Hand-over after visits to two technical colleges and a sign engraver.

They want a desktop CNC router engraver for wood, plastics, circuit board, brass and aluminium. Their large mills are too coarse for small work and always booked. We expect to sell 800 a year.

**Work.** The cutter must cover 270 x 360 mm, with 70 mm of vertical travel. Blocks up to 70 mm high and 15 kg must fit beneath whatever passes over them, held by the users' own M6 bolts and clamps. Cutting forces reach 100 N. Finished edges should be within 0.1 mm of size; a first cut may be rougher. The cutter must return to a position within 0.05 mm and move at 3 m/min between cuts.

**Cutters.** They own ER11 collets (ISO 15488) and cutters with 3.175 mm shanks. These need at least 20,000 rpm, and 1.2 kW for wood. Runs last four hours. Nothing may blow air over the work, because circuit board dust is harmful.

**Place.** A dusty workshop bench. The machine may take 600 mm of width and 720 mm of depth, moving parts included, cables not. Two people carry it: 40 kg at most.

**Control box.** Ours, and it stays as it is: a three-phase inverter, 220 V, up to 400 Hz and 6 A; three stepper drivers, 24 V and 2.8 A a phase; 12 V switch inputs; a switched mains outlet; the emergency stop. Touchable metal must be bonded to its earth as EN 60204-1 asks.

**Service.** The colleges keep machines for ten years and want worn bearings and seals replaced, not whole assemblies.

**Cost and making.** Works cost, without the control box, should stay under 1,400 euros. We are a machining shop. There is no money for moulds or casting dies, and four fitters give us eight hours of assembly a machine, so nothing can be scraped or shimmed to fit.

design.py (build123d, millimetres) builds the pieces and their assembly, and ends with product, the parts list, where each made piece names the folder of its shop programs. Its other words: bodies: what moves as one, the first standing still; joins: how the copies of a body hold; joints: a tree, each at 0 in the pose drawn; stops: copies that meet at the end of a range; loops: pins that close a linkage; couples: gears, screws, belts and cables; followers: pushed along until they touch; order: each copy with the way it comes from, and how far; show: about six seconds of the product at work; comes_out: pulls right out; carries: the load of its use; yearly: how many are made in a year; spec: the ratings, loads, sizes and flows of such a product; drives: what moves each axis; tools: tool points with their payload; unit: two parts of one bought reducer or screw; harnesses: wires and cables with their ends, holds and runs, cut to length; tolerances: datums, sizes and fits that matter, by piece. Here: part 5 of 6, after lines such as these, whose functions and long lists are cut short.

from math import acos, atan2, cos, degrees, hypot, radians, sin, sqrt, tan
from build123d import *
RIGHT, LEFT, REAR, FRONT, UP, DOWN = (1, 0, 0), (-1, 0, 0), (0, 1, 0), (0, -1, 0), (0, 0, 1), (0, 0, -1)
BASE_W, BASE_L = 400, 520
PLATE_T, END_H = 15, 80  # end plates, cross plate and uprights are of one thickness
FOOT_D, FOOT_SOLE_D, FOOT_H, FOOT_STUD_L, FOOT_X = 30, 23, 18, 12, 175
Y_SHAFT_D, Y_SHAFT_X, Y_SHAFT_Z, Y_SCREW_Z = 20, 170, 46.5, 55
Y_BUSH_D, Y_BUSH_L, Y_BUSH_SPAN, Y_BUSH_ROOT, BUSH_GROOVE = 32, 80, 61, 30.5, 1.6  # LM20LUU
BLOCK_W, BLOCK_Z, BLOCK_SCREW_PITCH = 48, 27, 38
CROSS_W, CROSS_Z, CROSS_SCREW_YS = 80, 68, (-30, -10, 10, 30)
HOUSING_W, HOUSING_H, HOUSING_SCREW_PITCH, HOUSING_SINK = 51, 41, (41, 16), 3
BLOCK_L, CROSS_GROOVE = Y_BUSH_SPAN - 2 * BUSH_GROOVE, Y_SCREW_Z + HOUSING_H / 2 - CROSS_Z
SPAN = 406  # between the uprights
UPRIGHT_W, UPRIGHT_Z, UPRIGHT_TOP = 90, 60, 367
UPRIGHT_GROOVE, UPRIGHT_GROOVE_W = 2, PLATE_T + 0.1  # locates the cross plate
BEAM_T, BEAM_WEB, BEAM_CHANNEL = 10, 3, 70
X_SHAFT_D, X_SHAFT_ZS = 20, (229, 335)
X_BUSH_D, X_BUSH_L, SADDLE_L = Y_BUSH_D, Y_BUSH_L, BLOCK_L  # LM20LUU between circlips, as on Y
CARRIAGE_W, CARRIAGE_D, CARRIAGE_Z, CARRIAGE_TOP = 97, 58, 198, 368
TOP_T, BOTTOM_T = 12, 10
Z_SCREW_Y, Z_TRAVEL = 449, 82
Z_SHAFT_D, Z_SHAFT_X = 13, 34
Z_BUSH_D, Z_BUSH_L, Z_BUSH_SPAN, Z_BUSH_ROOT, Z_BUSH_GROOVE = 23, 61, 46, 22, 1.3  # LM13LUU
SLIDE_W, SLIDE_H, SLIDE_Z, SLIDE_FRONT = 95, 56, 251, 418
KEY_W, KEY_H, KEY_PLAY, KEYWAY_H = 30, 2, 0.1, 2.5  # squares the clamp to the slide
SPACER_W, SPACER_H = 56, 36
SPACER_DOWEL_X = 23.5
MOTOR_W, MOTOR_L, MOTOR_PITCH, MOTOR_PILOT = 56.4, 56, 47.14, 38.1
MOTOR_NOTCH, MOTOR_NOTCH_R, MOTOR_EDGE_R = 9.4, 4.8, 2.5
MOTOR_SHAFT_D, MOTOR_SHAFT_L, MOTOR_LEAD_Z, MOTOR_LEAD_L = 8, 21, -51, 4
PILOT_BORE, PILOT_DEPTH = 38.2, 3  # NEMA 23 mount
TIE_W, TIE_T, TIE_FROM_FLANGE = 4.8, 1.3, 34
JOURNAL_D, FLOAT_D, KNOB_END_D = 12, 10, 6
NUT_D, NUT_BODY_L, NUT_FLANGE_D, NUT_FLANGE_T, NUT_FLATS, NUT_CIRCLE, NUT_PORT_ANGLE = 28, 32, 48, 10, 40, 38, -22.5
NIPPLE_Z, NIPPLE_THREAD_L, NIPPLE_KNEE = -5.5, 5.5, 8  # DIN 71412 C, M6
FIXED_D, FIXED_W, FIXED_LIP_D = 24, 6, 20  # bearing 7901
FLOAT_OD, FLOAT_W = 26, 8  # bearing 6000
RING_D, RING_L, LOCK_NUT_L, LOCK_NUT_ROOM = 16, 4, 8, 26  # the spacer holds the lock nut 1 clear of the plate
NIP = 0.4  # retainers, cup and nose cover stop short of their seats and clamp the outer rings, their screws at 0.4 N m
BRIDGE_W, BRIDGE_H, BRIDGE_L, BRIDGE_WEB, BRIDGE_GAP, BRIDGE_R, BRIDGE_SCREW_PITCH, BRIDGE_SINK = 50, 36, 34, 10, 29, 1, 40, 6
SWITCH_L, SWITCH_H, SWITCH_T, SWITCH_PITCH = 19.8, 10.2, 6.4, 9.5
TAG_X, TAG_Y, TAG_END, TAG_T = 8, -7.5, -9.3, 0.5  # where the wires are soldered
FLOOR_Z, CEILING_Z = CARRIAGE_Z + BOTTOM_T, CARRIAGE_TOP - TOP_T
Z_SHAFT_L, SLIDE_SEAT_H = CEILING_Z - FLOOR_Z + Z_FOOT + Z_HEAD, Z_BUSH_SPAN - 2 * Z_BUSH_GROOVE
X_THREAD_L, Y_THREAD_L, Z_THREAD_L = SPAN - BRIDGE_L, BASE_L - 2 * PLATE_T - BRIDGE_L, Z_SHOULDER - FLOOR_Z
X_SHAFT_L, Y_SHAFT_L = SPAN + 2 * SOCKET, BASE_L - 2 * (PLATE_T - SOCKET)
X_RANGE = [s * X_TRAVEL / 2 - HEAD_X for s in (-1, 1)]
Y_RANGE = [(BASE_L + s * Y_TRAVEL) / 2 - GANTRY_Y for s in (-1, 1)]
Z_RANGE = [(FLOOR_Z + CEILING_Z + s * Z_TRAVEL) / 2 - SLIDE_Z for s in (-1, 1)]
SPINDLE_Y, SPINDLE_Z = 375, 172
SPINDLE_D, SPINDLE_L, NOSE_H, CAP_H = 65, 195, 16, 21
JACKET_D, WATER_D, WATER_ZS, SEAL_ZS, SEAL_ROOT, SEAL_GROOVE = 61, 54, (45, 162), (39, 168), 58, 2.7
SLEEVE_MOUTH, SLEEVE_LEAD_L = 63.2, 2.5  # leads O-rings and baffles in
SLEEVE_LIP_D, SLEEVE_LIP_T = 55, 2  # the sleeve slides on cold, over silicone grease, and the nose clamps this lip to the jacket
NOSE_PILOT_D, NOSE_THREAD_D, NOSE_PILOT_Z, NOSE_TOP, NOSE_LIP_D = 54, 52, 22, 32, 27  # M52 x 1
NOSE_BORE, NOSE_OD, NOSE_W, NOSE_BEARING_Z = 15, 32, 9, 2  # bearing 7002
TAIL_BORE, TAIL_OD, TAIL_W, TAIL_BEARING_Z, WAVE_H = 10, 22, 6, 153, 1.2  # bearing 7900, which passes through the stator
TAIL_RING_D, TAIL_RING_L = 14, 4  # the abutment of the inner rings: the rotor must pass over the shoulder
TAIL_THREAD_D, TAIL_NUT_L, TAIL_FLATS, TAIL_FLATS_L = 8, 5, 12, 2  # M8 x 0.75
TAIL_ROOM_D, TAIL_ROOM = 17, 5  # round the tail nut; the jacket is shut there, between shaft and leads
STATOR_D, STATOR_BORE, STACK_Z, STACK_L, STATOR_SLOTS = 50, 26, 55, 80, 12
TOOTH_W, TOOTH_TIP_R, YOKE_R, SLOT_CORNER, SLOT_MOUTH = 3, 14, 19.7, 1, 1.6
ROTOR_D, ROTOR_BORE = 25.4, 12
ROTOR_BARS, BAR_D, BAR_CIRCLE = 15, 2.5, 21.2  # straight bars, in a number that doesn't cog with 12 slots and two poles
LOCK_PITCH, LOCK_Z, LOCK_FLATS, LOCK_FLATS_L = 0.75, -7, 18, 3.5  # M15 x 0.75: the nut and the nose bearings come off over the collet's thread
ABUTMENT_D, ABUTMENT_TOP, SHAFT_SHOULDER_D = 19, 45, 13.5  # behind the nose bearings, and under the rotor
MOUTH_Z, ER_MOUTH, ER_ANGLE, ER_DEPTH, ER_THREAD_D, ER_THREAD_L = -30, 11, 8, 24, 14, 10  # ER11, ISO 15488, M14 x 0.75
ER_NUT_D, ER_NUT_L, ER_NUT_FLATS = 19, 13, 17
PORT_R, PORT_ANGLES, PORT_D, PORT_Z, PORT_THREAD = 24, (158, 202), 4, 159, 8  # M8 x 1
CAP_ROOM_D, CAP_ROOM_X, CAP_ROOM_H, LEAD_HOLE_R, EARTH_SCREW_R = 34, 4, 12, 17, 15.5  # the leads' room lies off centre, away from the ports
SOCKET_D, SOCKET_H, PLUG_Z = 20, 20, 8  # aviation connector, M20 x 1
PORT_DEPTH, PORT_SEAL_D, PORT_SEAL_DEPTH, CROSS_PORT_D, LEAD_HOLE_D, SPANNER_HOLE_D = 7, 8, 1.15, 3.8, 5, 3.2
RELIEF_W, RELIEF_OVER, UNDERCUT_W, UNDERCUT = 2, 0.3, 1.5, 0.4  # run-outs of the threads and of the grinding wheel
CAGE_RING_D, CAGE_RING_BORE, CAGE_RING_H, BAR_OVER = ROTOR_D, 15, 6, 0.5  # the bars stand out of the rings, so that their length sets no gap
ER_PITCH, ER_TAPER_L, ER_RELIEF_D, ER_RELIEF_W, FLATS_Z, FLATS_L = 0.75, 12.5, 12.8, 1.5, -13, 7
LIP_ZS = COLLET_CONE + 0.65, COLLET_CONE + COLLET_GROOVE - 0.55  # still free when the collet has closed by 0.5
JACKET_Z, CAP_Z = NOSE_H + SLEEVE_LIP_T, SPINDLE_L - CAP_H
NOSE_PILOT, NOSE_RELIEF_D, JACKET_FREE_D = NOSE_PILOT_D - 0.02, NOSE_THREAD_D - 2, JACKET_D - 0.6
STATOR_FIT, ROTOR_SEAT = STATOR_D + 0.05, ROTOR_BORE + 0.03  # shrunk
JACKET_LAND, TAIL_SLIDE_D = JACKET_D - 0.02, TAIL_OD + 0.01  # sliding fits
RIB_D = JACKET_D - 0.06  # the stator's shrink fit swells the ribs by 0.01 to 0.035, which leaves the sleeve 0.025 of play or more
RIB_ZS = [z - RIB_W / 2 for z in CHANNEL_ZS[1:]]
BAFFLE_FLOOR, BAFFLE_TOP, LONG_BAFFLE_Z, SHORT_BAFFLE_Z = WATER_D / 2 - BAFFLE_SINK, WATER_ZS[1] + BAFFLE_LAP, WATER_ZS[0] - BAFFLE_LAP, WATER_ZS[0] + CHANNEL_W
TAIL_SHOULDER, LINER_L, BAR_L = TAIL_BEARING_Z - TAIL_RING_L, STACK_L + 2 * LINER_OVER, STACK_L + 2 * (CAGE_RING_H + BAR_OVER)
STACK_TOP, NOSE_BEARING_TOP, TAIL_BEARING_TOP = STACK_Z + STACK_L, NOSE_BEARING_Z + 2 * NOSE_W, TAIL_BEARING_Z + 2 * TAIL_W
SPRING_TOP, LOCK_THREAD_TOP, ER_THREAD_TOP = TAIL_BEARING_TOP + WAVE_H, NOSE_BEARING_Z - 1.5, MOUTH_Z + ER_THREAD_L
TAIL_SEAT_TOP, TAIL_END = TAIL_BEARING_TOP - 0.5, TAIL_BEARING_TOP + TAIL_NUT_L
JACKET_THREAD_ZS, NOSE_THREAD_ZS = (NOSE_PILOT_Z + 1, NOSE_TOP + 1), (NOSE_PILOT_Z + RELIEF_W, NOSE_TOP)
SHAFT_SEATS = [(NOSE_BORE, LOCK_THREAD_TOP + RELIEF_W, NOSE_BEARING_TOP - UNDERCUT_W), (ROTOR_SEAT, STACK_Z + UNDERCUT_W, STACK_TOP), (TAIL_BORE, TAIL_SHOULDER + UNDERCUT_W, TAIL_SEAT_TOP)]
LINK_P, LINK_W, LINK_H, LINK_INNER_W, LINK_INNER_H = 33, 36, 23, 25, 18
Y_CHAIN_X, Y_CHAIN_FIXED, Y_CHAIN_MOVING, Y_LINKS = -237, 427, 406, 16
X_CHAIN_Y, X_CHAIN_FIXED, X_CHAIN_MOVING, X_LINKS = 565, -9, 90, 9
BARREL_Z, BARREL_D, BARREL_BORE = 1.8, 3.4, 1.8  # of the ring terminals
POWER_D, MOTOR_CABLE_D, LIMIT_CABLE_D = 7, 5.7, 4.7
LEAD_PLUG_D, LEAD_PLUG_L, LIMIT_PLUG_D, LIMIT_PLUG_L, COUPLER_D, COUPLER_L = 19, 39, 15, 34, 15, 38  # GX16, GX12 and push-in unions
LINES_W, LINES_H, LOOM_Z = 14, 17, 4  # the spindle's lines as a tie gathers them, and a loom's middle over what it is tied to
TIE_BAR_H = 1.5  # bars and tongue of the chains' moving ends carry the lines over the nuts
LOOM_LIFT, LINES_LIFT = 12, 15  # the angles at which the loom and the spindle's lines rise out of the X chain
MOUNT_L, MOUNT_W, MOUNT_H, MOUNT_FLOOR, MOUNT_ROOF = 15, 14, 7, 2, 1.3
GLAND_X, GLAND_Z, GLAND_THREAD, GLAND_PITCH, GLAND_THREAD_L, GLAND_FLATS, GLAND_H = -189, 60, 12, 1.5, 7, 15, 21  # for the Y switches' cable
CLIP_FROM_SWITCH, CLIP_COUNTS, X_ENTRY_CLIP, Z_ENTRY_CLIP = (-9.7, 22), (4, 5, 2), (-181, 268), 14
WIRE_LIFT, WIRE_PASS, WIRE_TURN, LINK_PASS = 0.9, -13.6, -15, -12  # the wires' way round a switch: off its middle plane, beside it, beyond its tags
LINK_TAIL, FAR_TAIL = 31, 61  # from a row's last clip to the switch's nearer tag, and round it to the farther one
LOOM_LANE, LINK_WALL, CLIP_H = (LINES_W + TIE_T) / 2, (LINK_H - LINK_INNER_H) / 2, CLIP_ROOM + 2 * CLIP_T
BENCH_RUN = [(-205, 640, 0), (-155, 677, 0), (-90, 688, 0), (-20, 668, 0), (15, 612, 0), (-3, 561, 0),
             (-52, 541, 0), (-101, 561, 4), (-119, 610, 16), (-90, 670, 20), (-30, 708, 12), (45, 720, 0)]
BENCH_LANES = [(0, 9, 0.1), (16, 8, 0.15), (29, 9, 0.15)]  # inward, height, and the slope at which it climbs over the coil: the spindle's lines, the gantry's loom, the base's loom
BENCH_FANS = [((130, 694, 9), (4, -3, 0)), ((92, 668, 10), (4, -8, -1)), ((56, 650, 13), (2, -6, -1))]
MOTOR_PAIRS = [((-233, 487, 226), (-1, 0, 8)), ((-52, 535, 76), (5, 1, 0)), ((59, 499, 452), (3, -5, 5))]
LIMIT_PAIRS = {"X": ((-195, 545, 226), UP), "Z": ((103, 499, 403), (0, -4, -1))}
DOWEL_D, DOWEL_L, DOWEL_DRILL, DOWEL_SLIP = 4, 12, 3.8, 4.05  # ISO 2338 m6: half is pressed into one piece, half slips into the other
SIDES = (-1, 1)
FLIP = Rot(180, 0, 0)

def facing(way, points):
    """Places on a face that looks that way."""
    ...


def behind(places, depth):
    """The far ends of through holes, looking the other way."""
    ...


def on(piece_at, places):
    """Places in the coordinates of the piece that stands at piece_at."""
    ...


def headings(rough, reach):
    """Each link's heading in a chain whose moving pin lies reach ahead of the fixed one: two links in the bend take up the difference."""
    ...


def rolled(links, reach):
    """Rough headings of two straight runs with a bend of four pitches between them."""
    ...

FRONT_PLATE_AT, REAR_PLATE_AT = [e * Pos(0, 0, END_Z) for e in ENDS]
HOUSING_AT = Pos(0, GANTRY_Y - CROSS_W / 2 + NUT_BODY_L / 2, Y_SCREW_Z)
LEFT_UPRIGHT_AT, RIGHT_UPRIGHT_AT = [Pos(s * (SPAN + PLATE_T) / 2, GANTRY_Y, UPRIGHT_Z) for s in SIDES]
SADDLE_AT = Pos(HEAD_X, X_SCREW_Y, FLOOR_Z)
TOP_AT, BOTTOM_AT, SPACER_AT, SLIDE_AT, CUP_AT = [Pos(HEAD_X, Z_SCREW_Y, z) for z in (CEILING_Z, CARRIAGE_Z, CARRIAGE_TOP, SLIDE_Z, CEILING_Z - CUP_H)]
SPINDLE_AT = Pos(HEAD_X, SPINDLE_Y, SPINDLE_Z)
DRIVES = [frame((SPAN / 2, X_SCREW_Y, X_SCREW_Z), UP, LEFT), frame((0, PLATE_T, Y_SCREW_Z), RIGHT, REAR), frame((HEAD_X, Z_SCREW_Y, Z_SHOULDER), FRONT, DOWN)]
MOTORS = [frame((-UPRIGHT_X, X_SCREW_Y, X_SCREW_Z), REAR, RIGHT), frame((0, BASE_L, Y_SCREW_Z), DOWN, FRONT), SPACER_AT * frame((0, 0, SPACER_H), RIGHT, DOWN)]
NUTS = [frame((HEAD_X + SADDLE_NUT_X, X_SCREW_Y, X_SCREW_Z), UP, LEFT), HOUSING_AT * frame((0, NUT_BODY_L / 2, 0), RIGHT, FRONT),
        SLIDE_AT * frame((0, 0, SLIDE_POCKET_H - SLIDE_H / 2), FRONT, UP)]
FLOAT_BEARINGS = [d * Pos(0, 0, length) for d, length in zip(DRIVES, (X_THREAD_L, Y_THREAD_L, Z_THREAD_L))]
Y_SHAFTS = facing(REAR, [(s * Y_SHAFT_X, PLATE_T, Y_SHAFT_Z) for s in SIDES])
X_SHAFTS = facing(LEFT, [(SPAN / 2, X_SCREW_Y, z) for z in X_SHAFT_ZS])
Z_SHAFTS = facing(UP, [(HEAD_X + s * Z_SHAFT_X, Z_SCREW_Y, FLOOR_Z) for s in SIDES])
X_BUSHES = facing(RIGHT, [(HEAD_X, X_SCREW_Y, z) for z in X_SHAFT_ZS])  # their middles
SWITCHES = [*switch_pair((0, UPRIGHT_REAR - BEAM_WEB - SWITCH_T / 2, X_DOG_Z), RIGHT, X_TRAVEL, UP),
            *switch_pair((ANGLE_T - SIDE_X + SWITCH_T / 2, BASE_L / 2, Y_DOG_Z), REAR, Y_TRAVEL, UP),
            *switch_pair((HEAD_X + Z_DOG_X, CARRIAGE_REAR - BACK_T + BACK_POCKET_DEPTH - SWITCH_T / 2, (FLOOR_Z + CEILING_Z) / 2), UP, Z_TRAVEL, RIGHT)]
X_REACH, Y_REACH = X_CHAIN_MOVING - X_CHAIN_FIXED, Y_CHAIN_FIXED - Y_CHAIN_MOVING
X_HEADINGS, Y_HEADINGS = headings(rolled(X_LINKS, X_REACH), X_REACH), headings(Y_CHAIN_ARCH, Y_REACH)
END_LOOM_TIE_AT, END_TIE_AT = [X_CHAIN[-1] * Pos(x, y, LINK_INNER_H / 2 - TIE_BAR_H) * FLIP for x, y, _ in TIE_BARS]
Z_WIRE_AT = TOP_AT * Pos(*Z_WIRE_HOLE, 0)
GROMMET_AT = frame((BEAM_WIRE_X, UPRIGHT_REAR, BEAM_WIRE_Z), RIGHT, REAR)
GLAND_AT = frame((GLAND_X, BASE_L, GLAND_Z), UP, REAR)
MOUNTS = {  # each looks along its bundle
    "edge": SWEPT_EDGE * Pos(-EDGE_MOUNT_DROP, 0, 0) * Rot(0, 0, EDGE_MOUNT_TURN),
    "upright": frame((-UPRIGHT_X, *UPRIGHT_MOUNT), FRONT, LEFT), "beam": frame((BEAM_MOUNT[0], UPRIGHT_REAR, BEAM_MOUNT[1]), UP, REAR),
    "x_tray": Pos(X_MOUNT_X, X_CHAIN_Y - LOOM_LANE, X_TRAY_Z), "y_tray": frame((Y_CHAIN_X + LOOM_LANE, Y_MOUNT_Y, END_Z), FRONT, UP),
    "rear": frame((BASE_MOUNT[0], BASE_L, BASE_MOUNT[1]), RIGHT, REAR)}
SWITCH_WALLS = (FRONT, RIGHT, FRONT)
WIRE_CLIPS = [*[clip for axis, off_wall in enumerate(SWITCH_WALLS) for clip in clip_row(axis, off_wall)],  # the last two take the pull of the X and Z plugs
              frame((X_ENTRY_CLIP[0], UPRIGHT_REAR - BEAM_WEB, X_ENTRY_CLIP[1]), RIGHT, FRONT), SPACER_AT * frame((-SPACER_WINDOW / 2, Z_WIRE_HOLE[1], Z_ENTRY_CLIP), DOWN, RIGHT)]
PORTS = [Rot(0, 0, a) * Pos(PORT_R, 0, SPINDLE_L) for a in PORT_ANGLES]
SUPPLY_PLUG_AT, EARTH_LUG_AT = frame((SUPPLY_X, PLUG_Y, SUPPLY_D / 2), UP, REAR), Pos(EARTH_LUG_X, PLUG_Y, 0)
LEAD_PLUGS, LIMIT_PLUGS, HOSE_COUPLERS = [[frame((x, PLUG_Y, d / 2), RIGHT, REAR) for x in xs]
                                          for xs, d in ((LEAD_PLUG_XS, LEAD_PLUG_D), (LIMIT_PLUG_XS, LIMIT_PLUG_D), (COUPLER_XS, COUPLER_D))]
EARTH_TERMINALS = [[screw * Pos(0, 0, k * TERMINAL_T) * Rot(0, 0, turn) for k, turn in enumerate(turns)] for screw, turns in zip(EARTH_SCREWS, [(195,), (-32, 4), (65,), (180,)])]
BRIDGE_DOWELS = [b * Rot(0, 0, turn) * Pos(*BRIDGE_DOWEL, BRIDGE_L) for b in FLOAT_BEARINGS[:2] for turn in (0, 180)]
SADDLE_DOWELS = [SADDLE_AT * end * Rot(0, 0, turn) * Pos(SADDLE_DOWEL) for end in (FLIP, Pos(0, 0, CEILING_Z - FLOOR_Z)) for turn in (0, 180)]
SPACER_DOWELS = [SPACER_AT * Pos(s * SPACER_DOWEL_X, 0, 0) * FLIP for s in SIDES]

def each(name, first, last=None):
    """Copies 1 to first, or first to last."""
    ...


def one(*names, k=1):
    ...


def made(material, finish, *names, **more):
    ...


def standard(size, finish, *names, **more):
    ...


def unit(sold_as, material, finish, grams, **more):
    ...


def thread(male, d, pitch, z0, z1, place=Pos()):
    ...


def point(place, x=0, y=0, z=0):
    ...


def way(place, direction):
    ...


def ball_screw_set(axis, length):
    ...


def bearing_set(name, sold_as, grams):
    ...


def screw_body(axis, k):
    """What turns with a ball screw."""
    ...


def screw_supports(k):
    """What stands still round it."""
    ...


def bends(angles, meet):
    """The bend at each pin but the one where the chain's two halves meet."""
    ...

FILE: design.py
def travel_to(x, y, z):
    """The three axes, and the chains as they roll; the Y chain's arch settles over the first pitch."""
    move, arch = {"x axis": x, "y axis": y, "z axis": z}, max(1 - abs(y) / LINK_P, 0)
    y_rough = [a + arch * (b - c) for a, b, c in zip(rolled(Y_LINKS, Y_REACH - y), Y_HEADINGS, rolled(Y_LINKS, Y_REACH))]
    for axis, meet, drawn, rough, reach in (("x", X_MEET, X_HEADINGS, rolled(X_LINKS, X_REACH + x), X_REACH + x), ("y", Y_MEET, Y_HEADINGS, y_rough, Y_REACH - y)):
        for k, (before, after) in enumerate(zip(bends(drawn, meet), bends(headings([max(a, 0) for a in rough], reach), meet)), 1):
            move[f"{axis} link {k}"] = round(after - before, 3)
    return move


X_MEET, Y_MEET = 5, 11
STEPPER = "NEMA stepper motor 23, 56 x 56, D shaft 8, 1.2 N m, 2.8 A"
SWITCH = "subminiature microswitch with lever, 20 x 10, gold contacts, 30 V DC, 0.1 A, solder"
CHAIN = "drag chain 18 x 25 inside, R 38, pitch 33, closed outside"
SPINDLE_GREASE = "sealed on both sides without contact, greased for life with high-speed grease"
SLEEVING = "insulating sleeving 4 x 0.5, 2.5 kV, cut to length"
NYLON_TIE = "cable tie 4.8 x 200, nylon, 220 N"
FOOT = "rubber foot with stud 30 x 18, M6 x 12, 39 kg"
POWER_SOCKET = "aviation connector, 20 mm screw-in socket, 4 pins, 250 V, 10 A"
POWER_PLUG = "GX aviation plug GX20-4, 4 contacts, 9 mm cable, 250 V, 10 A"
SUPPLY_PLUG = "circular power plug RD24, male, 3 pins and a leading earth pin, insulated shell, 6 to 8 mm cable, 400 V, 16 A"
LEAD_PLUG = "GX aviation plug GX16-4, 4 contacts, clamp closed on a 5.7 mm cable, 200 V, 5 A"
LIMIT_PLUG = "GX aviation plug GX12-3, 3 contacts, clamp closed on a 4.7 mm cable, 125 V, 5 A"
SLOT_INSULATION = each("Slot liner", STATOR_SLOTS) + each("Slot wedge", STATOR_SLOTS)
TIES = [*[one("Cable tie", "Stepper motor stator", k=k) for k in (1, 2)], *[one(f"{axis} loom tie", f"{axis} chain tray") for axis in "XY"],
        one("Gantry loom tie", "Tie mount"), one("Bracket loom tie", "Drag chain closed end"), one("Carriage loom tie", "Drag chain open end")]  # each, and what it is drawn round
CLIP_ROWS = [each("Wire clip", sum(CLIP_COUNTS[:axis]) + 1, sum(CLIP_COUNTS[:axis + 1])) for axis in range(3)]
X_ENTRY, Z_ENTRY = each("Wire clip", len(WIRE_CLIPS))[-2:]
AXES = [("x", "gantry", "carriage", RIGHT, X_RANGE), ("y", "base", "gantry", REAR, Y_RANGE), ("z", "carriage", "slide", UP, Z_RANGE)]

PIECES = {
    **made("aluminium 6061-T6", "aluminium", "Front plate", "Rear plate", "Ledger", "Y block", "Nut housing", "Cross plate", "Left upright", "Right upright", "Cover cleat",
           "Saddle", "Top plate", "Bottom plate", "Back plate", "Bracket riser", "Z slide", "Clamp base", "Clamp cap", "X chain bracket", "Bearing cup", "Bearing bridge", "Hand knob"),
    **made("aluminium 6061-T6", "black anodised", "Motor spacer"),
    **made("aluminium 6063-T6", "aluminium", "Bed plank", "Bed lip", "Left side member", "Right side member", "Y chain tray", "X chain tray", "Beam"),
    **made("aluminium 5052-H32", "aluminium", "Front cover", "Top cover", "Side cover", "Y chain bracket"),
    **made("hardened shaft steel", "chrome", "X shaft", "Y shaft", "Z shaft"),
    **made("rubber PU", "black rubber", "X buffer", "Y buffer", "Z buffer"),  # 95 Shore A: a stalling drive squeezes them 0.3, which the switches' overtravel takes
    **made("rubber EPDM", "black rubber", "Long baffle", "Short baffle"),
    **made("steel C45", "blackened steel", "Bearing retainer", "Bearing spacer", "Tail spacer"),
    **made("stainless steel 304", "stainless steel", "Spindle sleeve", "Nose cover"),
    **made("stainless steel 304", "stainless steel", "Water jacket", threads=[thread(False, NOSE_THREAD_D, 1, *JACKET_THREAD_ZS)]),
    **made("stainless steel 304", "stainless steel", "Spindle nose", threads=[thread(True, NOSE_THREAD_D, 1, *NOSE_THREAD_ZS)]),
    **made("stainless steel 304", "chrome", "Spindle cap"),
    **made("electrical steel M270-35A", "grey steel", "Stator stack", "Rotor stack"),
    **made("aramid paper", "#e6dcb4 plastic", "Slot liner", "Slot wedge"),
    **made("phenolic laminate", "brown plastic", "Stator ring"),
    **made("copper winding", "copper", "Stator winding"),
    **made("copper ETP", "copper", "Rotor bar", "Rotor end ring"),
    **made("alloy steel 42CrMo4", "ground steel", "Spindle shaft",
           threads=[thread(True, ER_THREAD_D, ER_PITCH, MOUTH_Z, ER_THREAD_TOP), thread(True, NOSE_BORE, LOCK_PITCH, LOCK_Z, LOCK_THREAD_TOP),
                    thread(True, TAIL_THREAD_D, LOCK_PITCH, TAIL_SEAT_TOP + UNDERCUT_W, TAIL_END)]),
    **made("alloy steel 42CrMo4", "blackened steel", "Spindle lock nut", threads=[thread(False, NOSE_BORE, LOCK_PITCH, 0, NOSE_BEARING_Z - LOCK_Z)]),
    **made("alloy steel 42CrMo4", "blackened steel", "Tail nut", threads=[thread(False, TAIL_THREAD_D, LOCK_PITCH, 0, TAIL_NUT_L)]),

    # Screws and nuts without a lock washer, and the spindle's nose, are set with medium thread lock; the clamp's screws with weak.
    **standard("ISO4017 M2x12", "stainless steel", "Switch screw", "Z switch screw"),
    **standard("ISO4762 M3x16", "blackened steel", "Back plate screw", "Cup screw"),
    **standard("ISO4762 M3x20", "blackened steel", "Spindle cap screw"),
    **standard("ISO4762 M4x10", "blackened steel", "Earth screw"),
    **standard("ISO4762 M4x12", "blackened steel", "Saddle screw"),
    **standard("ISO4762 M4x35", "blackened steel", "Bridge screw"),
    **standard("ISO4762 M5x16", "blackened steel", "Motor screw"),
    **standard("ISO4762 M5x20", "blackened steel", "Ledger screw", "Block screw", "Flange screw"),
    **standard("ISO4762 M5x50", "blackened steel", "Z motor screw"),
    **standard("ISO4762 M6x16", "blackened steel", "Bed screw", "Shaft screw"),
    **standard("ISO4762 M6x20", "blackened steel", "Upright screw", "Clamp base screw"),
    **standard("ISO4762 M8x35", "blackened steel", "Clamp screw"),
    **standard("ISO7380 M3x6", "stainless steel", "Spindle earth screw"),
    **standard("ISO7380 M3x8", "stainless steel", "Cover screw", "Fixed end screw", "Y moving end screw"),
    **standard("ISO7380 M3x10", "stainless steel", "X moving end screw"),
    **standard("ISO7380 M3x16", "stainless steel", "Cleat screw"),
    **standard("ISO7380 M4x10", "stainless steel", "Lip screw", "Side member screw", "Tray screw", "Y bracket screw", "Tie mount screw"),
    **standard("ISO7380 M4x16", "stainless steel", "X bracket screw"),
    **standard("ISO7380 M5x12", "blackened steel", "Housing screw"),
    **standard("ISO7380 M5x25", "blackened steel", "Beam screw"),
    **standard("ISO10642 M3x8", "stainless steel", "Retainer screw", "Nose cover screw"),
    **standard("ISO10642 M5x16", "blackened steel", "Z shaft screw"),
    **standard("ISO4026 M3x10", "blackened steel", "Knob set screw"),
    **standard("ISO4026 M4x6", "blackened steel", "Shaft set screw"),
    **standard("ISO2338 4x12", "ground steel", "Bridge dowel", "Saddle dowel", "Spacer dowel"),
    **standard("ISO4032 M2", "zinc steel", "Switch nut", "Z switch nut"),
    **standard("ISO4032 M3", "zinc steel", "Chain end nut"),
    **standard("ISO4032 M4", "zinc steel", "Tray nut", "Earth nut", "Tie mount nut"),
    **standard("ISO4032 M6", "zinc steel", "Bed nut"),
    **standard("ISO7089 M4", "stainless steel", "Plain washer"),
    **standard("BEARING 6000", "steel", "Floating bearing outer ring", "Floating bearing inner ring"),
    **standard("ORING 58x2", "black rubber", "Jacket O-ring", material="rubber EPDM"),
    **standard("ORING 5x1.5", "black rubber", "Port O-ring", material="rubber EPDM"),

    **ball_screw_set("X", X_THREAD_L), **ball_screw_set("Y", Y_THREAD_L), **ball_screw_set("Z", Z_THREAD_L),
    # The faces of a DB pair are ground to give its preload when the nut closes the inner rings. Both rows stay loaded to 2.8 times the preload:
    # 560 N on the screws, against the drives' 450, and 140 N at the nose, against a plunge of 100.
    **bearing_set("Fixed", "angular contact bearing 7901 2RS, 12 x 24 x 6, 25 deg, matched pair DB, preload 200 N, sealed on both sides, greased for life", 11),
    **bearing_set("Nose", f"angular contact bearing 7002 2RZ, 15 x 32 x 9, 15 deg, P4, matched pair DB, light preload 50 N, {SPINDLE_GREASE}", 30),
    **bearing_set("Tail", f"angular contact bearing 7900 2RZ, 10 x 22 x 6, 15 deg, P4, matched pair DT, {SPINDLE_GREASE}", 9),
    **{f"{axis} ball bush": unit("linear ball bush 20 x 32 x 80, long, 1400 N", "bearing steel", "ground steel", 180) for axis in "XY"},
    "Z ball bush": unit("linear ball bush 13 x 23 x 61, long, 813 N", "bearing steel", "ground steel", 90),
    **{f"{axis} bush circlip": unit("shaft circlip DIN 471 32 x 1.5, groove 30.3 x 1.6", "spring steel", "blackened steel", 3.5, flexible=True) for axis in "XY"},
    "Z bush circlip": unit("shaft circlip DIN 471 23 x 1.2, groove 22 x 1.3", "spring steel", "blackened steel", 1.6, flexible=True),
    "Bearing circlip": unit("shaft circlip DIN 471 10 x 1, groove 9.6 x 1.1", "spring steel", "blackened steel", 0.4, flexible=True),
    "Spring lock washer": unit("spring lock washer M4, DIN 127 B, 4.1 x 7.6 x 0.9", "zinc steel", "zinc steel", 0.19),
    **{f"{place} lock washer": unit("spring lock washer M3, DIN 127 B, 3.1 x 6.2 x 0.8", "zinc steel", "zinc steel", 0.12) for place in ("Cover", "Y moving end", "Spindle earth")},
    "Switch dog": unit("spring pin 3 x 12, slotted, chamfered at both ends", "spring steel", "blackened steel", 0.4),
    "Lead sleeve": unit(SLEEVING, "silicone rubber", "white plastic", 0.2),
    "Wire sleeve": unit(SLEEVING, "silicone rubber", "white plastic", 0.12),
    "Lock nut": unit("precision lock nut M12 x 1, 22 x 8, radial screws", "alloy steel 42CrMo4", "bright steel", 16, threads=[thread(False, JOURNAL_D, 1, 0, LOCK_NUT_L)]),
    "Collet": unit("spring collet ER11, ISO 15488, for a 3.175 shank, run-out 0.008", "spring steel", "ground steel", 7.5),
    "Collet nut": unit("collet nut ER11 A, M14 x 0.75, balanced for 30000 rpm", "alloy steel 42CrMo4", "blackened steel", 13,
                       threads=[thread(False, ER_THREAD_D, ER_PITCH, LIP_ZS[1] + ER_RELIEF_W, ER_NUT_L)]),
    "Wave washer": unit("wave spring washer for bearing 608, 21.6 x 17.8 x 0.3, 30 N", "spring steel", "bright steel", 0.28, flexible=True),
    "Grease nipple": unit("grease nipple M6, DIN 71412 C, 90 degrees", "zinc steel", "zinc steel", 8.3, threads=[thread(True, 6, 1, 0, -NIPPLE_THREAD_L)]),
    "Y grease nipple": unit("grease nipple M6, DIN 71412 B, 45 degrees", "zinc steel", "zinc steel", 6.1, threads=[thread(True, 6, 1, 0, -NIPPLE_THREAD_L)]),
    "Coupling": unit("flexible beam coupling 25 x 30, clamp hubs, bores 8 and 10, 2 N m", "aluminium", "aluminium", 32),
    "Stepper motor caps": unit(STEPPER, "die-cast aluminium", "aluminium", 130),
    "Stepper motor stator": unit(STEPPER, "laminated steel", "black paint", 556),
    "Stepper motor shaft": unit(STEPPER, "stainless steel 303", "ground steel", 13),
    "Stepper motor leads": unit(STEPPER, "copper wire in pvc", "black plastic", 0.3),
    "Limit switch": unit(SWITCH, "pbt", "black plastic", 1.3),
    "Limit switch lever": unit(SWITCH, "stainless steel 301", "stainless steel", 0.15),
    "Limit switch terminals": unit(SWITCH, "brass", "brass", 0.28),
    "Drag chain link": unit(CHAIN, "pa6 glass filled", "black plastic", 13),
    "Drag chain fixed end": unit(CHAIN, "pa6 glass filled", "black plastic", 13),
    "Drag chain open end": unit(CHAIN, "pa6 glass filled", "black plastic", 11),
    "Drag chain closed end": unit(CHAIN, "pa6 glass filled", "black plastic", 14),
    "Foot": unit(FOOT, "rubber", "black rubber", 12),
    "Foot stud": unit(FOOT, "zinc steel", "zinc steel", 10, threads=[thread(True, 6, 1, 0, -FOOT_STUD_L)]),
    "Hose fitting": unit("hose fitting with union nut M8 x 1, hose 8 x 5, straight, with sealing ring", "brass", "nickel", 13, threads=[thread(True, PORT_THREAD, 1, 0, -5.5)]),
    "Hose coupler": unit("push-in union for 8 mm hose, straight", "acetal", "white plastic", 6),
    "Spindle socket": unit(POWER_SOCKET, "zinc alloy, nickel plated", "nickel", 18, threads=[thread(True, SOCKET_D, 1, 0, -6), thread(True, SOCKET_D, 1, 8, SOCKET_H)]),
    "Spindle socket insert": unit(POWER_SOCKET, "phenolic", "black plastic", 6),
    "Power plug": unit(POWER_PLUG, "zinc alloy, nickel plated", "nickel", 36, threads=[thread(False, SOCKET_D, 1, 3.5, 12)]),
    "Power plug insert": unit(POWER_PLUG, "phenolic", "black plastic", 5),
    "Supply plug": unit(SUPPLY_PLUG, "pbt", "black plastic", 23),
    "Supply plug pins": unit(SUPPLY_PLUG, "brass", "nickel", 4.3),
    "Lead plug": unit(LEAD_PLUG, "zinc alloy, nickel plated", "nickel", 21),
    "Lead plug insert": unit(LEAD_PLUG, "phenolic", "black plastic", 3),
    "Limit plug": unit(LIMIT_PLUG, "zinc alloy, nickel plated", "nickel", 11.5),
    "Limit plug insert": unit(LIMIT_PLUG, "phenolic", "black plastic", 1),
    "Cable gland": unit("nylon cable gland M12 x 1.5 without locknut, seal closed on a 4.7 mm cable, IP68", "pa6", "black plastic", 3.9, threads=[thread(True, GLAND_THREAD, GLAND_PITCH, 0, -GLAND_THREAD_L)]),
    "Cable tie": unit("cable tie 4.8 x 250, nylon, 220 N", "pa66", "white plastic", 1.6, flexible=True),
    **{f"{place} loom tie": unit(NYLON_TIE, "pa66", "black plastic", 1.45, flexible=True) for place in ("X", "Y", "Gantry")},
    **{f"{place} loom tie": unit(NYLON_TIE, "pa66", "white plastic", 1.45, flexible=True) for place in ("Bracket", "Carriage")},
    "Hole plug": unit("ribbed push-in plug for a 22 mm bore, head 25 x 4", "polyethylene", "black plastic", 2.9),
    "Tie mount": unit("screw-fixed saddle mount for ties 4.8 wide, 15 x 14 x 7, M4", "pa66", "black plastic", 1.2),
    "Wire clip": unit("self-adhesive wire clip 10 x 10, for bundles of 3", "pa66", "black plastic", 0.15),
    "Grommet": unit("rubber grommet for a 6 mm hole, 6 x 3, 3 mm panel", "rubber", "black rubber", 0.3, flexible=True),
    **{name: unit("crimp ring terminal M4, bare, 0.5-1.5 mm2", "copper", "tin", 0.7) for name in ("Earth terminal", "Earth lead terminal")},
    "Spindle earth terminal": unit("crimp ring terminal M3, bare, 0.5-1.5 mm2", "copper", "tin", 0.5),
}

BODIES = {
    "base": ["Front plate-1"],
    "gantry": [*one("Cross plate", "Nut housing", "Y ball nut", "Left upright", "Right upright", "Beam", "Front cover", "Top cover", "X chain tray", "Y chain bracket",
                    "Bearing retainer", "Bearing bridge", "Drag chain fixed end", "Cable tie", "X loom tie", "Grommet", "Earth nut",
                    "Y grease nipple", "Gantry loom tie", "Bracket loom tie", "Hole plug"),
               *each("Tie mount", 4), *each("Tie mount screw", 4), "Tie mount nut-1", *CLIP_ROWS[0], X_ENTRY, *each("Earth terminal", 2, 3),
               "Earth screw-2", "Switch dog-2", "Drag chain closed end-1", *screw_supports(1), *each("Y block", 2), *each("Y ball bush", 2), *each("Y bush circlip", 4),
               *each("Block screw", 8), *each("Housing screw", 4), *each("Flange screw", 5, 8), *each("Upright screw", 8), *each("Beam screw", 8), *each("Cover cleat", 4),
               *each("Cleat screw", 8), *each("Cover screw", 6), *each("Tray screw", 4, 6), *each("Y bracket screw", 2), *each("X shaft", 2), *each("X buffer", 4),
               *each("Shaft screw", 5, 8), *each("Retainer screw", 4), *each("Bridge screw", 2), *each("Bridge dowel", 2), *each("Motor screw", 4), *each("Switch screw", 4), *each("Fixed end screw", 2),
               *each("Y moving end screw", 2), *each("Chain end nut", 2), *each("Chain end nut", 7, 8), *each("Plain washer", 12, 16), *each("Spring lock washer", 12, 16),
               *one("Plain washer", "Spring lock washer", k=18), *each("Cover lock washer", 6), *each("Y moving end lock washer", 2), *each("Switch nut", 4)],
    "carriage": [*one("Saddle", "X ball nut", "Grease nipple", "Top plate", "Bottom plate", "Back plate", "Motor spacer", "Bracket riser", "X chain bracket", "Bearing cup",
                      "Switch dog", "Drag chain open end", "Carriage loom tie", "Wire sleeve"), *CLIP_ROWS[2], Z_ENTRY, *screw_supports(3), *each("X ball bush", 2), *each("X bush circlip", 4),
                 *each("Saddle dowel", 4), *each("Spacer dowel", 2), *each("Shaft set screw", 2), *each("Z switch nut", 4),
                 *each("Flange screw", 4), *each("Side cover", 2), *each("Cover screw", 7, 10), *each("Saddle screw", 8), *each("Back plate screw", 4),
                 *each("X bracket screw", 2), *each("Z shaft", 2), *each("Z shaft screw", 2), *each("Cup screw", 4), *each("Z motor screw", 4), *each("Z switch screw", 4),
                 *each("X moving end screw", 2), *each("Chain end nut", 5, 6), "Earth terminal-4", "Earth screw-3", *one("Plain washer", "Spring lock washer", k=19)],
    "slide": [*one("Z slide", "Z ball nut", "Clamp base", "Clamp cap", "Spindle sleeve", "Water jacket", "Long baffle", "Short baffle", "Spindle nose", "Nose cover",
                   "Spindle cap", "Stator stack", "Stator winding", "Lead sleeve", "Wave washer", "Spindle socket", "Spindle socket insert", "Spindle earth terminal", "Spindle earth screw",
                   "Spindle earth lock washer", "Stator ring", "Power plug", "Power plug insert"),
              "Grease nipple-2", "Switch dog-3", *each("Z ball bush", 2), *each("Z buffer", 4), *each("Z bush circlip", 4),
              *each("Flange screw", 9, 12), *each("Clamp base screw", 4), *each("Clamp screw", 4), *each("Jacket O-ring", 2), *each("Port O-ring", 2),
              *each("Nose cover screw", 4), *each("Spindle cap screw", 4), *each("Nose bearing outer ring", 2), *each("Tail bearing outer ring", 2), *each("Hose fitting", 2),
              *SLOT_INSULATION],

    "spindle": [*one("Spindle shaft", "Rotor stack", "Spindle lock nut", "Tail spacer", "Tail nut"), *each("Rotor bar", ROTOR_BARS), *each("Rotor end ring", 2),
                *each("Nose bearing inner ring", 2), *each("Tail bearing inner ring", 2)],
    "collet nut": one("Collet nut", "Collet"),  # the collet hangs in the nut's lip and comes out with it, but doesn't turn with it
    "x screw": screw_body("X", 1), "y screw": screw_body("Y", 2), "z screw": screw_body("Z", 3),
    **{f"switch lever {k}": [f"Limit switch lever-{k}"] for k in range(1, 7)},
    **{f"x link {k}": [f"Drag chain link-{k}"] for k in range(1, X_LINKS + 1)},
    **{f"y link {k}": [f"Drag chain link-{X_LINKS + k}"] for k in range(1, Y_LINKS + 1)},
}


def fits(d, mouths, size="H7", position=0.05):
    return [{"at": point(mouth, z=-1), "d": d, "size": size, "position": position} for mouth in mouths]


def dowel_fits(piece_at, dowels):
    return fits(DOWEL_D, on(piece_at, dowels), position=0.03)


def slip_fits(piece_at, dowels):
    return fits(DOWEL_SLIP, on(piece_at, behind(dowels, 0)), position=0.03)


def ground(d, z, size):
    """A seat on the spindle's axis."""
    return [{"at": [0, d / 2, z], "size": size, "position": 0.012, "ra": 0.4}]


def held(band, *faces):
    """Plane faces, each given by a point on it, that keep their place within that band each way."""
    return [{"at": face, "place": band} for face in faces]


def shoulder(outside, inside, z):
    """A point on a turned piece's ring face."""
    return 0, (outside + inside) / 4, z


def located(face, *groups):
    """The face that a piece seats on is its datum A, its first feature B."""
    features = [feature for group in groups for feature in group]
    return {"general": "ISO 2768-mK", "datums": [face, features[0]["at"]], "features": features}


def spanning(start, end, band=0.05):
    """A length that sets the distance of two pieces."""
    return {"general": "ISO 2768-mK", "datums": [start], "features": held(band, end)}


def groove_flanks(side):
    """Of an upright, for the cross plate."""
    return held(0.03, *[(side * (PLATE_T - UPRIGHT_GROOVE) / 2, 0, CROSS_Z + PLATE_T - UPRIGHT_Z - drop) for drop in (0, UPRIGHT_GROOVE_W)])


TOLERANCES = {
    "Front plate": located((BASE_W / 4, PLATE_T, END_H / 2), fits(Y_SHAFT_D, on(FRONT_PLATE_AT, Y_SHAFTS)), fits(FIXED_D, on(FRONT_PLATE_AT, DRIVES[1:2]))),
    "Rear plate": located((BASE_W / 4, PLATE_T, END_H / 2), fits(Y_SHAFT_D, on(FRONT_PLATE_AT, Y_SHAFTS)), fits(PILOT_BORE, on(REAR_PLATE_AT, [MOTORS[1] * FLIP]), "H9", 0.08),
                          slip_fits(REAR_PLATE_AT, BRIDGE_DOWELS[2:])),
    "Left upright": located((PLATE_T / 2, 0, UPRIGHT_W / 2), fits(X_SHAFT_D, on(LEFT_UPRIGHT_AT, behind(X_SHAFTS, -SPAN))),
                            fits(PILOT_BORE, on(LEFT_UPRIGHT_AT, [MOTORS[0] * FLIP]), "H9", 0.08), slip_fits(LEFT_UPRIGHT_AT, BRIDGE_DOWELS[:2]), groove_flanks(1)),
    "Right upright": located((-PLATE_T / 2, 0, UPRIGHT_W / 2), fits(X_SHAFT_D, on(RIGHT_UPRIGHT_AT, X_SHAFTS)), fits(FIXED_D, on(RIGHT_UPRIGHT_AT, DRIVES[:1])), groove_flanks(-1)),
    "Bearing bridge": located((BRIDGE_W / 2 - 1, 0, BRIDGE_L), fits(FLOAT_OD, [FLIP]), dowel_fits(FLOAT_BEARINGS[0], BRIDGE_DOWELS[:2])),
    "Y block": located((0, 0, CROSS_Z - Y_SHAFT_Z), fits(Y_BUSH_D, facing(FRONT, [(0, 0, 0)])), held(0.05, *[(BLOCK_W / 2 - 2, s * BLOCK_L / 2, 0) for s in SIDES])),
    "Nut housing": located((0, 0, HOUSING_H / 2), fits(NUT_D, on(HOUSING_AT, [NUTS[1] * FLIP]))),
    "Cross plate": located((SPAN / 4, 0, 0), held(0.05, *[(s * (SPAN / 2 + UPRIGHT_GROOVE), 0, PLATE_T / 2) for s in SIDES]), held(0.03, (0, 0, CROSS_GROOVE)),
                           held(0.04, (0, 0, PLATE_T))),
    "Saddle": located((0, 0, 0), fits(X_BUSH_D, on(SADDLE_AT, X_BUSHES)), fits(NUT_D, on(SADDLE_AT, [NUTS[0] * FLIP])), dowel_fits(SADDLE_AT, SADDLE_DOWELS),
                      held(0.02, (0, 0, CEILING_Z - FLOOR_Z)), held(0.05, *[(s * SADDLE_L / 2, 0, 2) for s in SIDES])),
    "Back plate": spanning(*[(CARRIAGE_W / 2 - 5, 0, z) for z in (0, CEILING_Z - FLOOR_Z)], 0.02),
    "Top plate": located((0, CARRIAGE_D / 2, 0), fits(Z_SHAFT_D, on(TOP_AT, behind(Z_SHAFTS, FLOOR_Z - CEILING_Z))), fits(FIXED_D, [FLIP]),
                         slip_fits(TOP_AT, SADDLE_DOWELS[2:] + SPACER_DOWELS)),
    "Bottom plate": located((0, CARRIAGE_D / 2, BOTTOM_T), fits(Z_SHAFT_D, on(BOTTOM_AT, Z_SHAFTS)), fits(FLOAT_OD, [Pos(0, 0, BOTTOM_T)]),
                            slip_fits(BOTTOM_AT, SADDLE_DOWELS[:2])),
    "Motor spacer": located((0, -SPACER_DOWEL_X, 0), fits(PILOT_BORE, [Pos(0, 0, SPACER_H)], "H9"), dowel_fits(SPACER_AT, SPACER_DOWELS)),
    "Z slide": located((KEY_W / 2 + 5, SLIDE_FRONT - Z_SCREW_Y, 0), fits(Z_BUSH_D, [Pos(s * Z_SHAFT_X, 0, 0) for s in SIDES]), fits(NUT_D, [Pos()]),
                       held(0.02, *[(s * (KEY_W - KEY_PLAY) / 2, SLIDE_FRONT - Z_SCREW_Y - KEY_H / 2, 0) for s in SIDES]),
                       held(0.05, *[(side * Z_SHAFT_X, -Z_BUSH_D / 2 - 3, s * SLIDE_SEAT_H / 2) for s in SIDES for side in SIDES])),
    "Clamp base": located((KEY_W / 2 + 5, SLIDE_FRONT - SPINDLE_Y, 0), held(0.02, *[(s * KEY_W / 2, SLIDE_FRONT - SPINDLE_Y - KEY_H / 2, 0) for s in SIDES])),
    "Beam": spanning(*[(s * SPAN / 2, -BEAM_WEB / 2, 0) for s in SIDES]),
    "X shaft": spanning(*[(X_SHAFT_D / 2 - 2, 0, z) for z in (0, X_SHAFT_L)]),
    "Y shaft": spanning(*[(Y_SHAFT_D / 2 - 2, 0, z) for z in (0, Y_SHAFT_L)]),
    "Z shaft": spanning(*[(Z_SHAFT_D / 2 - 2, 0, z) for z in (0, Z_SHAFT_L)], 0.1),

    # The lengths of nose, sleeve, jacket, shaft and spacer keep the wave washer's gap within 0.17, and the sleeve 0.2 or more under the cap.
    "Spindle nose": located(shoulder(SPINDLE_D, NOSE_PILOT, NOSE_H), ground(NOSE_OD, NOSE_W, "H6"), ground(NOSE_PILOT, NOSE_PILOT_Z - 1, "h6"),
                            held(0.04, shoulder(NOSE_OD, NOSE_LIP_D, NOSE_BEARING_TOP))),
    "Water jacket": located(shoulder(JACKET_D, NOSE_PILOT_D, JACKET_Z), ground(NOSE_PILOT_D, NOSE_PILOT_Z - 1, "H6"), ground(STATOR_D, STACK_Z, "H6"),
                            ground(TAIL_SLIDE_D, TAIL_BEARING_TOP, "JS6"), ground(JACKET_LAND, BAFFLE_TOP, "h5"), *[ground(RIB_D, z, "h5") for z in RIB_ZS],
                            held(0.03, shoulder(TAIL_OD, TAIL_ROOM_D, SPRING_TOP)), held(0.1, (0, 0, CAP_Z))),
    "Spindle sleeve": located(shoulder(JACKET_D, SLEEVE_LIP_D, JACKET_Z), ground(JACKET_D, STACK_Z, "H6"), ground(SPINDLE_D, STACK_Z, "h7"),
                              held(0.04, shoulder(SPINDLE_D, SLEEVE_LIP_D, NOSE_H)), held(0.1, shoulder(SPINDLE_D - 0.6, SLEEVE_MOUTH, CAP_Z - NIP))),
    "Spindle cap": spanning((0, SPINDLE_D / 2 - 2, CAP_Z), point(PORTS[0], (PORT_D + PORT_SEAL_D) / 4, 0, PORT_SEAL_DEPTH - CAP_H)),
    "Stator stack": located(((STATOR_D / 2 + YOKE_R) / 2, 0, STACK_TOP), ground(STATOR_FIT, STACK_Z + STACK_L / 2, "h6")),
    "Rotor stack": located((CAGE_RING_BORE / 2, 0, STACK_Z), ground(ROTOR_BORE, STACK_Z + STACK_L / 2, "H6")),
    "Spindle shaft": located(shoulder(ABUTMENT_D, NOSE_BORE, NOSE_BEARING_TOP), *[ground(d, end - 1, size) for (d, _, end), size in zip(SHAFT_SEATS, ("js5", "h5", "js5"))],
                             held(0.04, shoulder(ROTOR_BORE - 0.6, TAIL_BORE, TAIL_SHOULDER))),
    "Tail spacer": spanning(*[shoulder(ROTOR_BORE, TAIL_BORE, z) for z in (0, TAIL_RING_L)], 0.02),
}


# Wiring
# The control box (mains 220 V 16 A through a 30 mA residual-current device, switch, fuse, stop button, 24 V supply, three stepper drivers, inverter),
# the pump and its tank stand apart. One switch feeds inverter and pump. The stop button halts the axes and brakes the spindle, and cuts
# drivers and inverter once it stands, so that Z is held while the cutter turns. The machine's lines end at plugs and unions, a metre from it:
# - spindle: inverter, 3 x 220 V, 400 Hz, limited to 5.8 A; screened 4 x 0.75 mm2 through both chains, with pins at the inverter's end and sockets
#   at the spindle's, so that no live contact lies bare; the screen and the fourth core, which earths the water jacket, are on pin 4, which leads
# - earth: a lug bolted to the control box's earth stud, through no plug; 1.5 mm2 to the base, on through the Y chain to the gantry,
#   and through the X chain to the carriage
# - X, Y and Z motor: one driver each, 24 V, limited to 2.8 A a phase; 4 x 0.5 mm2; Y direct, X through the Y chain, Z through both
# - limit switches: inputs X, Y and Z, 12 V, 10 mA; screened 2 x 0.25 mm2 to each axis's pair, the screen on pin 3 at the box and cut back at the machine
# - water: pump, 1.6 bar, 3 l/min; feed and return hose 8 x 5 of polyurethane through both chains
# In the chains the lines lie loose, and fill 52% of Y and 42% of X. All of them are ordered for continuous flexing at a radius of 35.
PHASES = [("U", "brown"), ("V", "black"), ("W", "grey")]
COILS, MOTOR_AMPS, LIMIT_AMPS = [("A+", "black"), ("A-", "green"), ("B+", "red"), ("B-", "blue")], 2.8, 0.01
EARTH_WIRE = "1.5 mm2 flex green-yellow"
LOOM_EXIT = END_LOOM_TIE_AT * Pos(0, 0, -TIE_BAR_H) * Rot(0, -LOOM_LIFT, 0) * Pos(0, 0, TIE_BAR_H + LOOM_Z)


def end(piece, by, place, at=(0, 0, 0), out=UP, **more):
    return {"on": piece, "by": by, "at": point(place, *at), "out": way(place, out), **more}


def lug(screw, terminal, place, m=4, **more):
    return end(screw, f"ring M{m}", place, (0, 2.5 * m + 1, BARREL_Z), REAR, drawn=terminal, row=way(place, UP), **more)


def inline(by, axis, pair, side, mate):
    """One half of a latched pair: the loom's (-1), or that of a motor or of switches (1)."""
    at, heading = pair
    return {"by": by, "body": AXES[axis][1], "at": list(at), "out": way(Pos(), Vector(heading).normalized() * side), "mates": mate, "keyed": "reaches only its own mate"}


def gripped(piece, place, z):
    return {"by": piece, "at": point(place, z=z), "along": way(place, RIGHT)}


def clipped(clip):
    return gripped(clip, WIRE_CLIPS[each("Wire clip", len(WIRE_CLIPS)).index(clip)], CLIP_H / 2)


def tied(*names):
    return {name: {"tie": f"Tie mount-{k}", "at": point(place, z=MOUNT_H + LOOM_Z), "along": way(place, RIGHT)} for k, (name, place) in enumerate(MOUNTS.items(), 1) if name in names}


def breakout(at, heading):
    return {"at": list(at), "along": way(Pos(), Vector(heading).normalized())}


def run(*via, **how):
    return {"via": [list(v) if isinstance(v, tuple) else v for v in via], **how}


def in_lane(lane):
    (inward, height, _), middle = BENCH_LANES[lane], [Vector(p) for p in BENCH_RUN]
    sides = [(after - before).cross(Vector(UP)).normalized() for before, after in zip(middle[:1] + middle, middle[1:] + middle[-1:])]
    return [[round(v) for v in p + side * inward + (0, 0, height)] for p, side in zip(middle, sides)]


def bench_holds(lane):
    """Where the bundle's first cover ends, half way round the coil, and where it fans out to the plugs."""
    return {"coil": breakout(in_lane(lane)[len(BENCH_RUN) // 2], (-1, 0, BENCH_LANES[lane][2])), "fan": breakout(*BENCH_FANS[lane])}


def bench_runs(lane, start, lengths, covers):
    path, half = in_lane(lane), len(BENCH_RUN) // 2
    return run(start, lengths[0], *path[:half], "coil", cover=covers[0]), run("coil", lengths[1], *path[half + 1:], "fan", cover=covers[1])


def axis_ends(axis):
    """An axis's two plugs for the control box, and the one for its motor."""
    a, k = "XYZ"[axis], axis + 1
    return {f"{a}_driver": end(f"Lead plug insert-{k}", "GX16 4", LEAD_PLUGS[axis], (0, 0, LEAD_PLUG_L), drawn=f"Lead plug-{k}", amps=5, keyed=f"marker sleeve {a}"),
            f"{a}_input": end(f"Limit plug insert-{k}", "GX12 3", LIMIT_PLUGS[axis], (0, 0, LIMIT_PLUG_L), drawn=f"Limit plug-{k}", keyed=f"marker sleeve {a}", fitted_in_place=a == "Y"),
            f"{a}_motor": inline("Micro-Fit 1x4", axis, MOTOR_PAIRS[axis], -1, f"{a} motor lead.plug")}


def axis_cables(a, colour, jacket_end):
    return [{"kind": "white 4x0.5 chain cable", "d": MOTOR_CABLE_D, "from": f"{a}_driver", "to": f"{a}_motor",
             "cores": [[a + net, str(pin), str(pin), core, MOTOR_AMPS] for pin, (net, core) in enumerate(COILS, 1)]},
            {"kind": f"{colour} 2x0.25 screened chain cable", "d": LIMIT_CABLE_D, "from": f"{a}_input", "to": jacket_end,
             "cores": [[f"{a}LIM", "1", "1", "brown", LIMIT_AMPS], ["0V", "2", "2", "blue", LIMIT_AMPS]]}]


def motor_lead(axis, loom, *runs):
    """The motor's own wires, cut to length, sleeved and crimped; on X and Y they lie in a corner's notch, under the tie."""
    a, k, notch = "XYZ"[axis], axis + 1, MOTOR_NOTCH - MOTOR_W / 2 - MOTOR_EDGE_R
    tie = {"by": f"Cable tie-{k}", "at": point(MOTORS[axis], notch, notch, -TIE_FROM_FLANGE), "along": way(MOTORS[axis], UP), "after": f"Cable tie-{k}"}
    return {"name": f"{a} motor lead", "after": f"Motor screw-{4 * k}" if axis < 2 else "Z motor screw-4",
            "ends": {"motor": end(f"Stepper motor leads-{k}", "lead", MOTORS[axis], (0, -MOTOR_W / 2 - MOTOR_LEAD_L, MOTOR_LEAD_Z), FRONT),
                     "plug": inline("Micro-Fit 1x4", axis, MOTOR_PAIRS[axis], 1, f"{loom}.{a}_motor")},
            "holds": {"tie": tie} if axis < 2 else {}, "runs": [run(*via, cover="sleeve") for via in runs],
            "wires": [[a + net, f"motor.{pin}", f"plug.{pin}", f"AWG22 {colour}", MOTOR_AMPS] for pin, (net, colour) in enumerate(COILS, 1)]}


def limit_circuit(axis, near, far, source, entry, to_tag, to_clip, between):
    """An axis's closed contacts in series, so that a broken wire stops it too. The joints are soldered and sleeved, and the wires dressed along the wall.
    Both wires come in at the near switch: one ends on it, the other passes it. to_tag and to_clip give their length and way from the entry."""
    def by_switch(k, *spots):
        return [point(Pos(Vector(SWITCH_WALLS[axis]) * WIRE_LIFT) * SWITCHES[k - 1], *spot, SWITCH_T / 2) for spot in spots]

    a, clips = "XYZ"[axis], {f"clip{k}": clipped(clip) for k, clip in enumerate(CLIP_ROWS[axis][::far - near], 1)}
    first, *_, last = clips
    link, turn, beside = [(LINK_PASS, TAG_Y + 2), (LINK_PASS, SWITCH_H)], (TAG_X, WIRE_TURN), (WIRE_PASS, SWITCH_H)
    return {"ends": {f"{name}_{tag}": {**end(f"Limit switch terminals-{k}", "solder", SWITCHES[k - 1], out=out, after=CLIP_ROWS[axis][-1]), "at": by_switch(k, spot)[0]}
                     for name, k in (("near", near), ("far", far)) for tag, spot, out in (("COM", (-TAG_X - TAG_T / 2, TAG_Y), (-0.9, 0.45, 0)), ("NC", (TAG_X, TAG_END), FRONT))},
            "holds": clips,
            "runs": [run(*via, dressed=True) for via in (
                (entry, *to_tag, *by_switch(near, turn), "near_NC"), (entry, *to_clip, *by_switch(near, (WIRE_PASS, 0), beside), first),
                ("near_COM", LINK_TAIL, *by_switch(near, *link), first), *[(this, between, following) for this, following in zip(clips, [*clips][1:])],
                ("far_COM", LINK_TAIL, *by_switch(far, *link), last), ("far_NC", FAR_TAIL, *by_switch(far, turn, (WIRE_PASS, WIRE_TURN), beside), last))],
            "wires": [[f"{a}LIM", f"{source}.1", "near_NC.1", "0.25 mm2 brown", LIMIT_AMPS], [f"{a}LINK", "near_COM.1", "far_COM.1", "0.25 mm2 black", LIMIT_AMPS],
                      ["0V", f"{source}.2", "far_NC.1", "0.25 mm2 blue", LIMIT_AMPS]]}


def harness(name, after, ends, holds, runs, wires=(), cables=(), switches=None):
    more = switches or {"ends": {}, "holds": {}, "runs": [], "wires": []}
    return {"name": name, "after": after, "ends": ends | more["ends"], "holds": holds | more["holds"], "runs": runs + more["runs"], "wires": [*wires, *more["wires"]], "cables": [*cables]}


def in_cap(radius, z, *angles):
    """Round the room in the spindle's cap."""
    return [point(SPINDLE_AT * Pos(CAP_ROOM_X, 0, CAP_Z + z) * Rot(0, 0, turn), radius) for turn in angles]


# Laid while the base is open. The switches' cable is soldered to the tags by its own cores before the side member goes on; it is then fed out
# through the gland and given its plug.
BASE_LOOM = harness(
    "Base loom", "Earth lead terminal-1",
    ends={**axis_ends(1), "Y_cores": {"by": "strip", "at": point(GLAND_AT, z=-PLATE_T - 1), "along": FRONT},
          "box_PE": lug("Earth lead terminal-1", "Earth lead terminal-1", EARTH_LUG_AT), "base_PE": lug("Earth screw-1", "Earth terminal-1", EARTH_TERMINALS[0][0], after="Earth screw-1")},
    holds={**tied("rear"), "gland": {"by": "Cable gland-1", "at": point(GLAND_AT, z=GLAND_H - 5), "along": REAR},
           "join": breakout((-183, 592, 28), (1, 5, -2)), **bench_holds(2)},
    runs=[run("Y_motor", 64, "rear"), run("base_PE", 50, "rear"), run("rear", 114, (-166, 545, 52), "join"), run("Y_cores", 32, "gland", 68, "join"),
          *bench_runs(2, "join", (292, 282), ("white spiral", "ties")), run("fan", 77, "Y_driver"), run("fan", 85, "Y_input"), run("fan", 112, "box_PE")],
    wires=[["PE", "box_PE.1", "base_PE.1", EARTH_WIRE]], cables=axis_cables("Y", "grey", "Y_cores"),
    switches=limit_circuit(1, 4, 3, "Y_cores", "Y_cores", [34, (-191, 498, 60), (-199, 493, 52)], [91, (-189, 497, 58), (-198, 496, 44), (-199, 495, 22)], 95))

# Soldered on the beam before it is fitted
X_SWITCHES = harness(
    "X switches", X_ENTRY, ends={"plug": inline("JST SM 2", 0, LIMIT_PAIRS["X"], 1, "Gantry loom.X_limit")}, holds={"entry": clipped(X_ENTRY)},
    runs=[run("plug", 50, point(GROMMET_AT, z=7), point(GROMMET_AT, z=-8), "entry", dressed=True)],
    switches=limit_circuit(0, 1, 2, "plug", "entry", [42, (-171, 534.7, 268), (-171, 533, 275), (-176, 532, 284)], [46, (-172, 535, 268)], 92))

# Soldered on the back plate before it is fitted. The two wires go up through the sleeve as the top plate comes down, and are crimped afterwards.
Z_SWITCHES = harness(
    "Z switches", CLIP_ROWS[2][-1], ends={"plug": inline("JST SM 2", 2, LIMIT_PAIRS["Z"], 1, "Gantry loom.Z_limit") | {"fitted_in_place": True, "after": "@motor spacer"}},
    holds={"window": clipped(Z_ENTRY) | {"after": "@motor spacer"}, "entry": breakout(point(Z_WIRE_AT, z=-1), DOWN)},
    runs=[run("plug", 30, "window", cover="sleeve"), run("window", 28, "entry")],
    switches=limit_circuit(2, 6, 5, "plug", "entry", [16], [70, (99, 468.5, 350), (70.5, 468.5, 348)], 58))
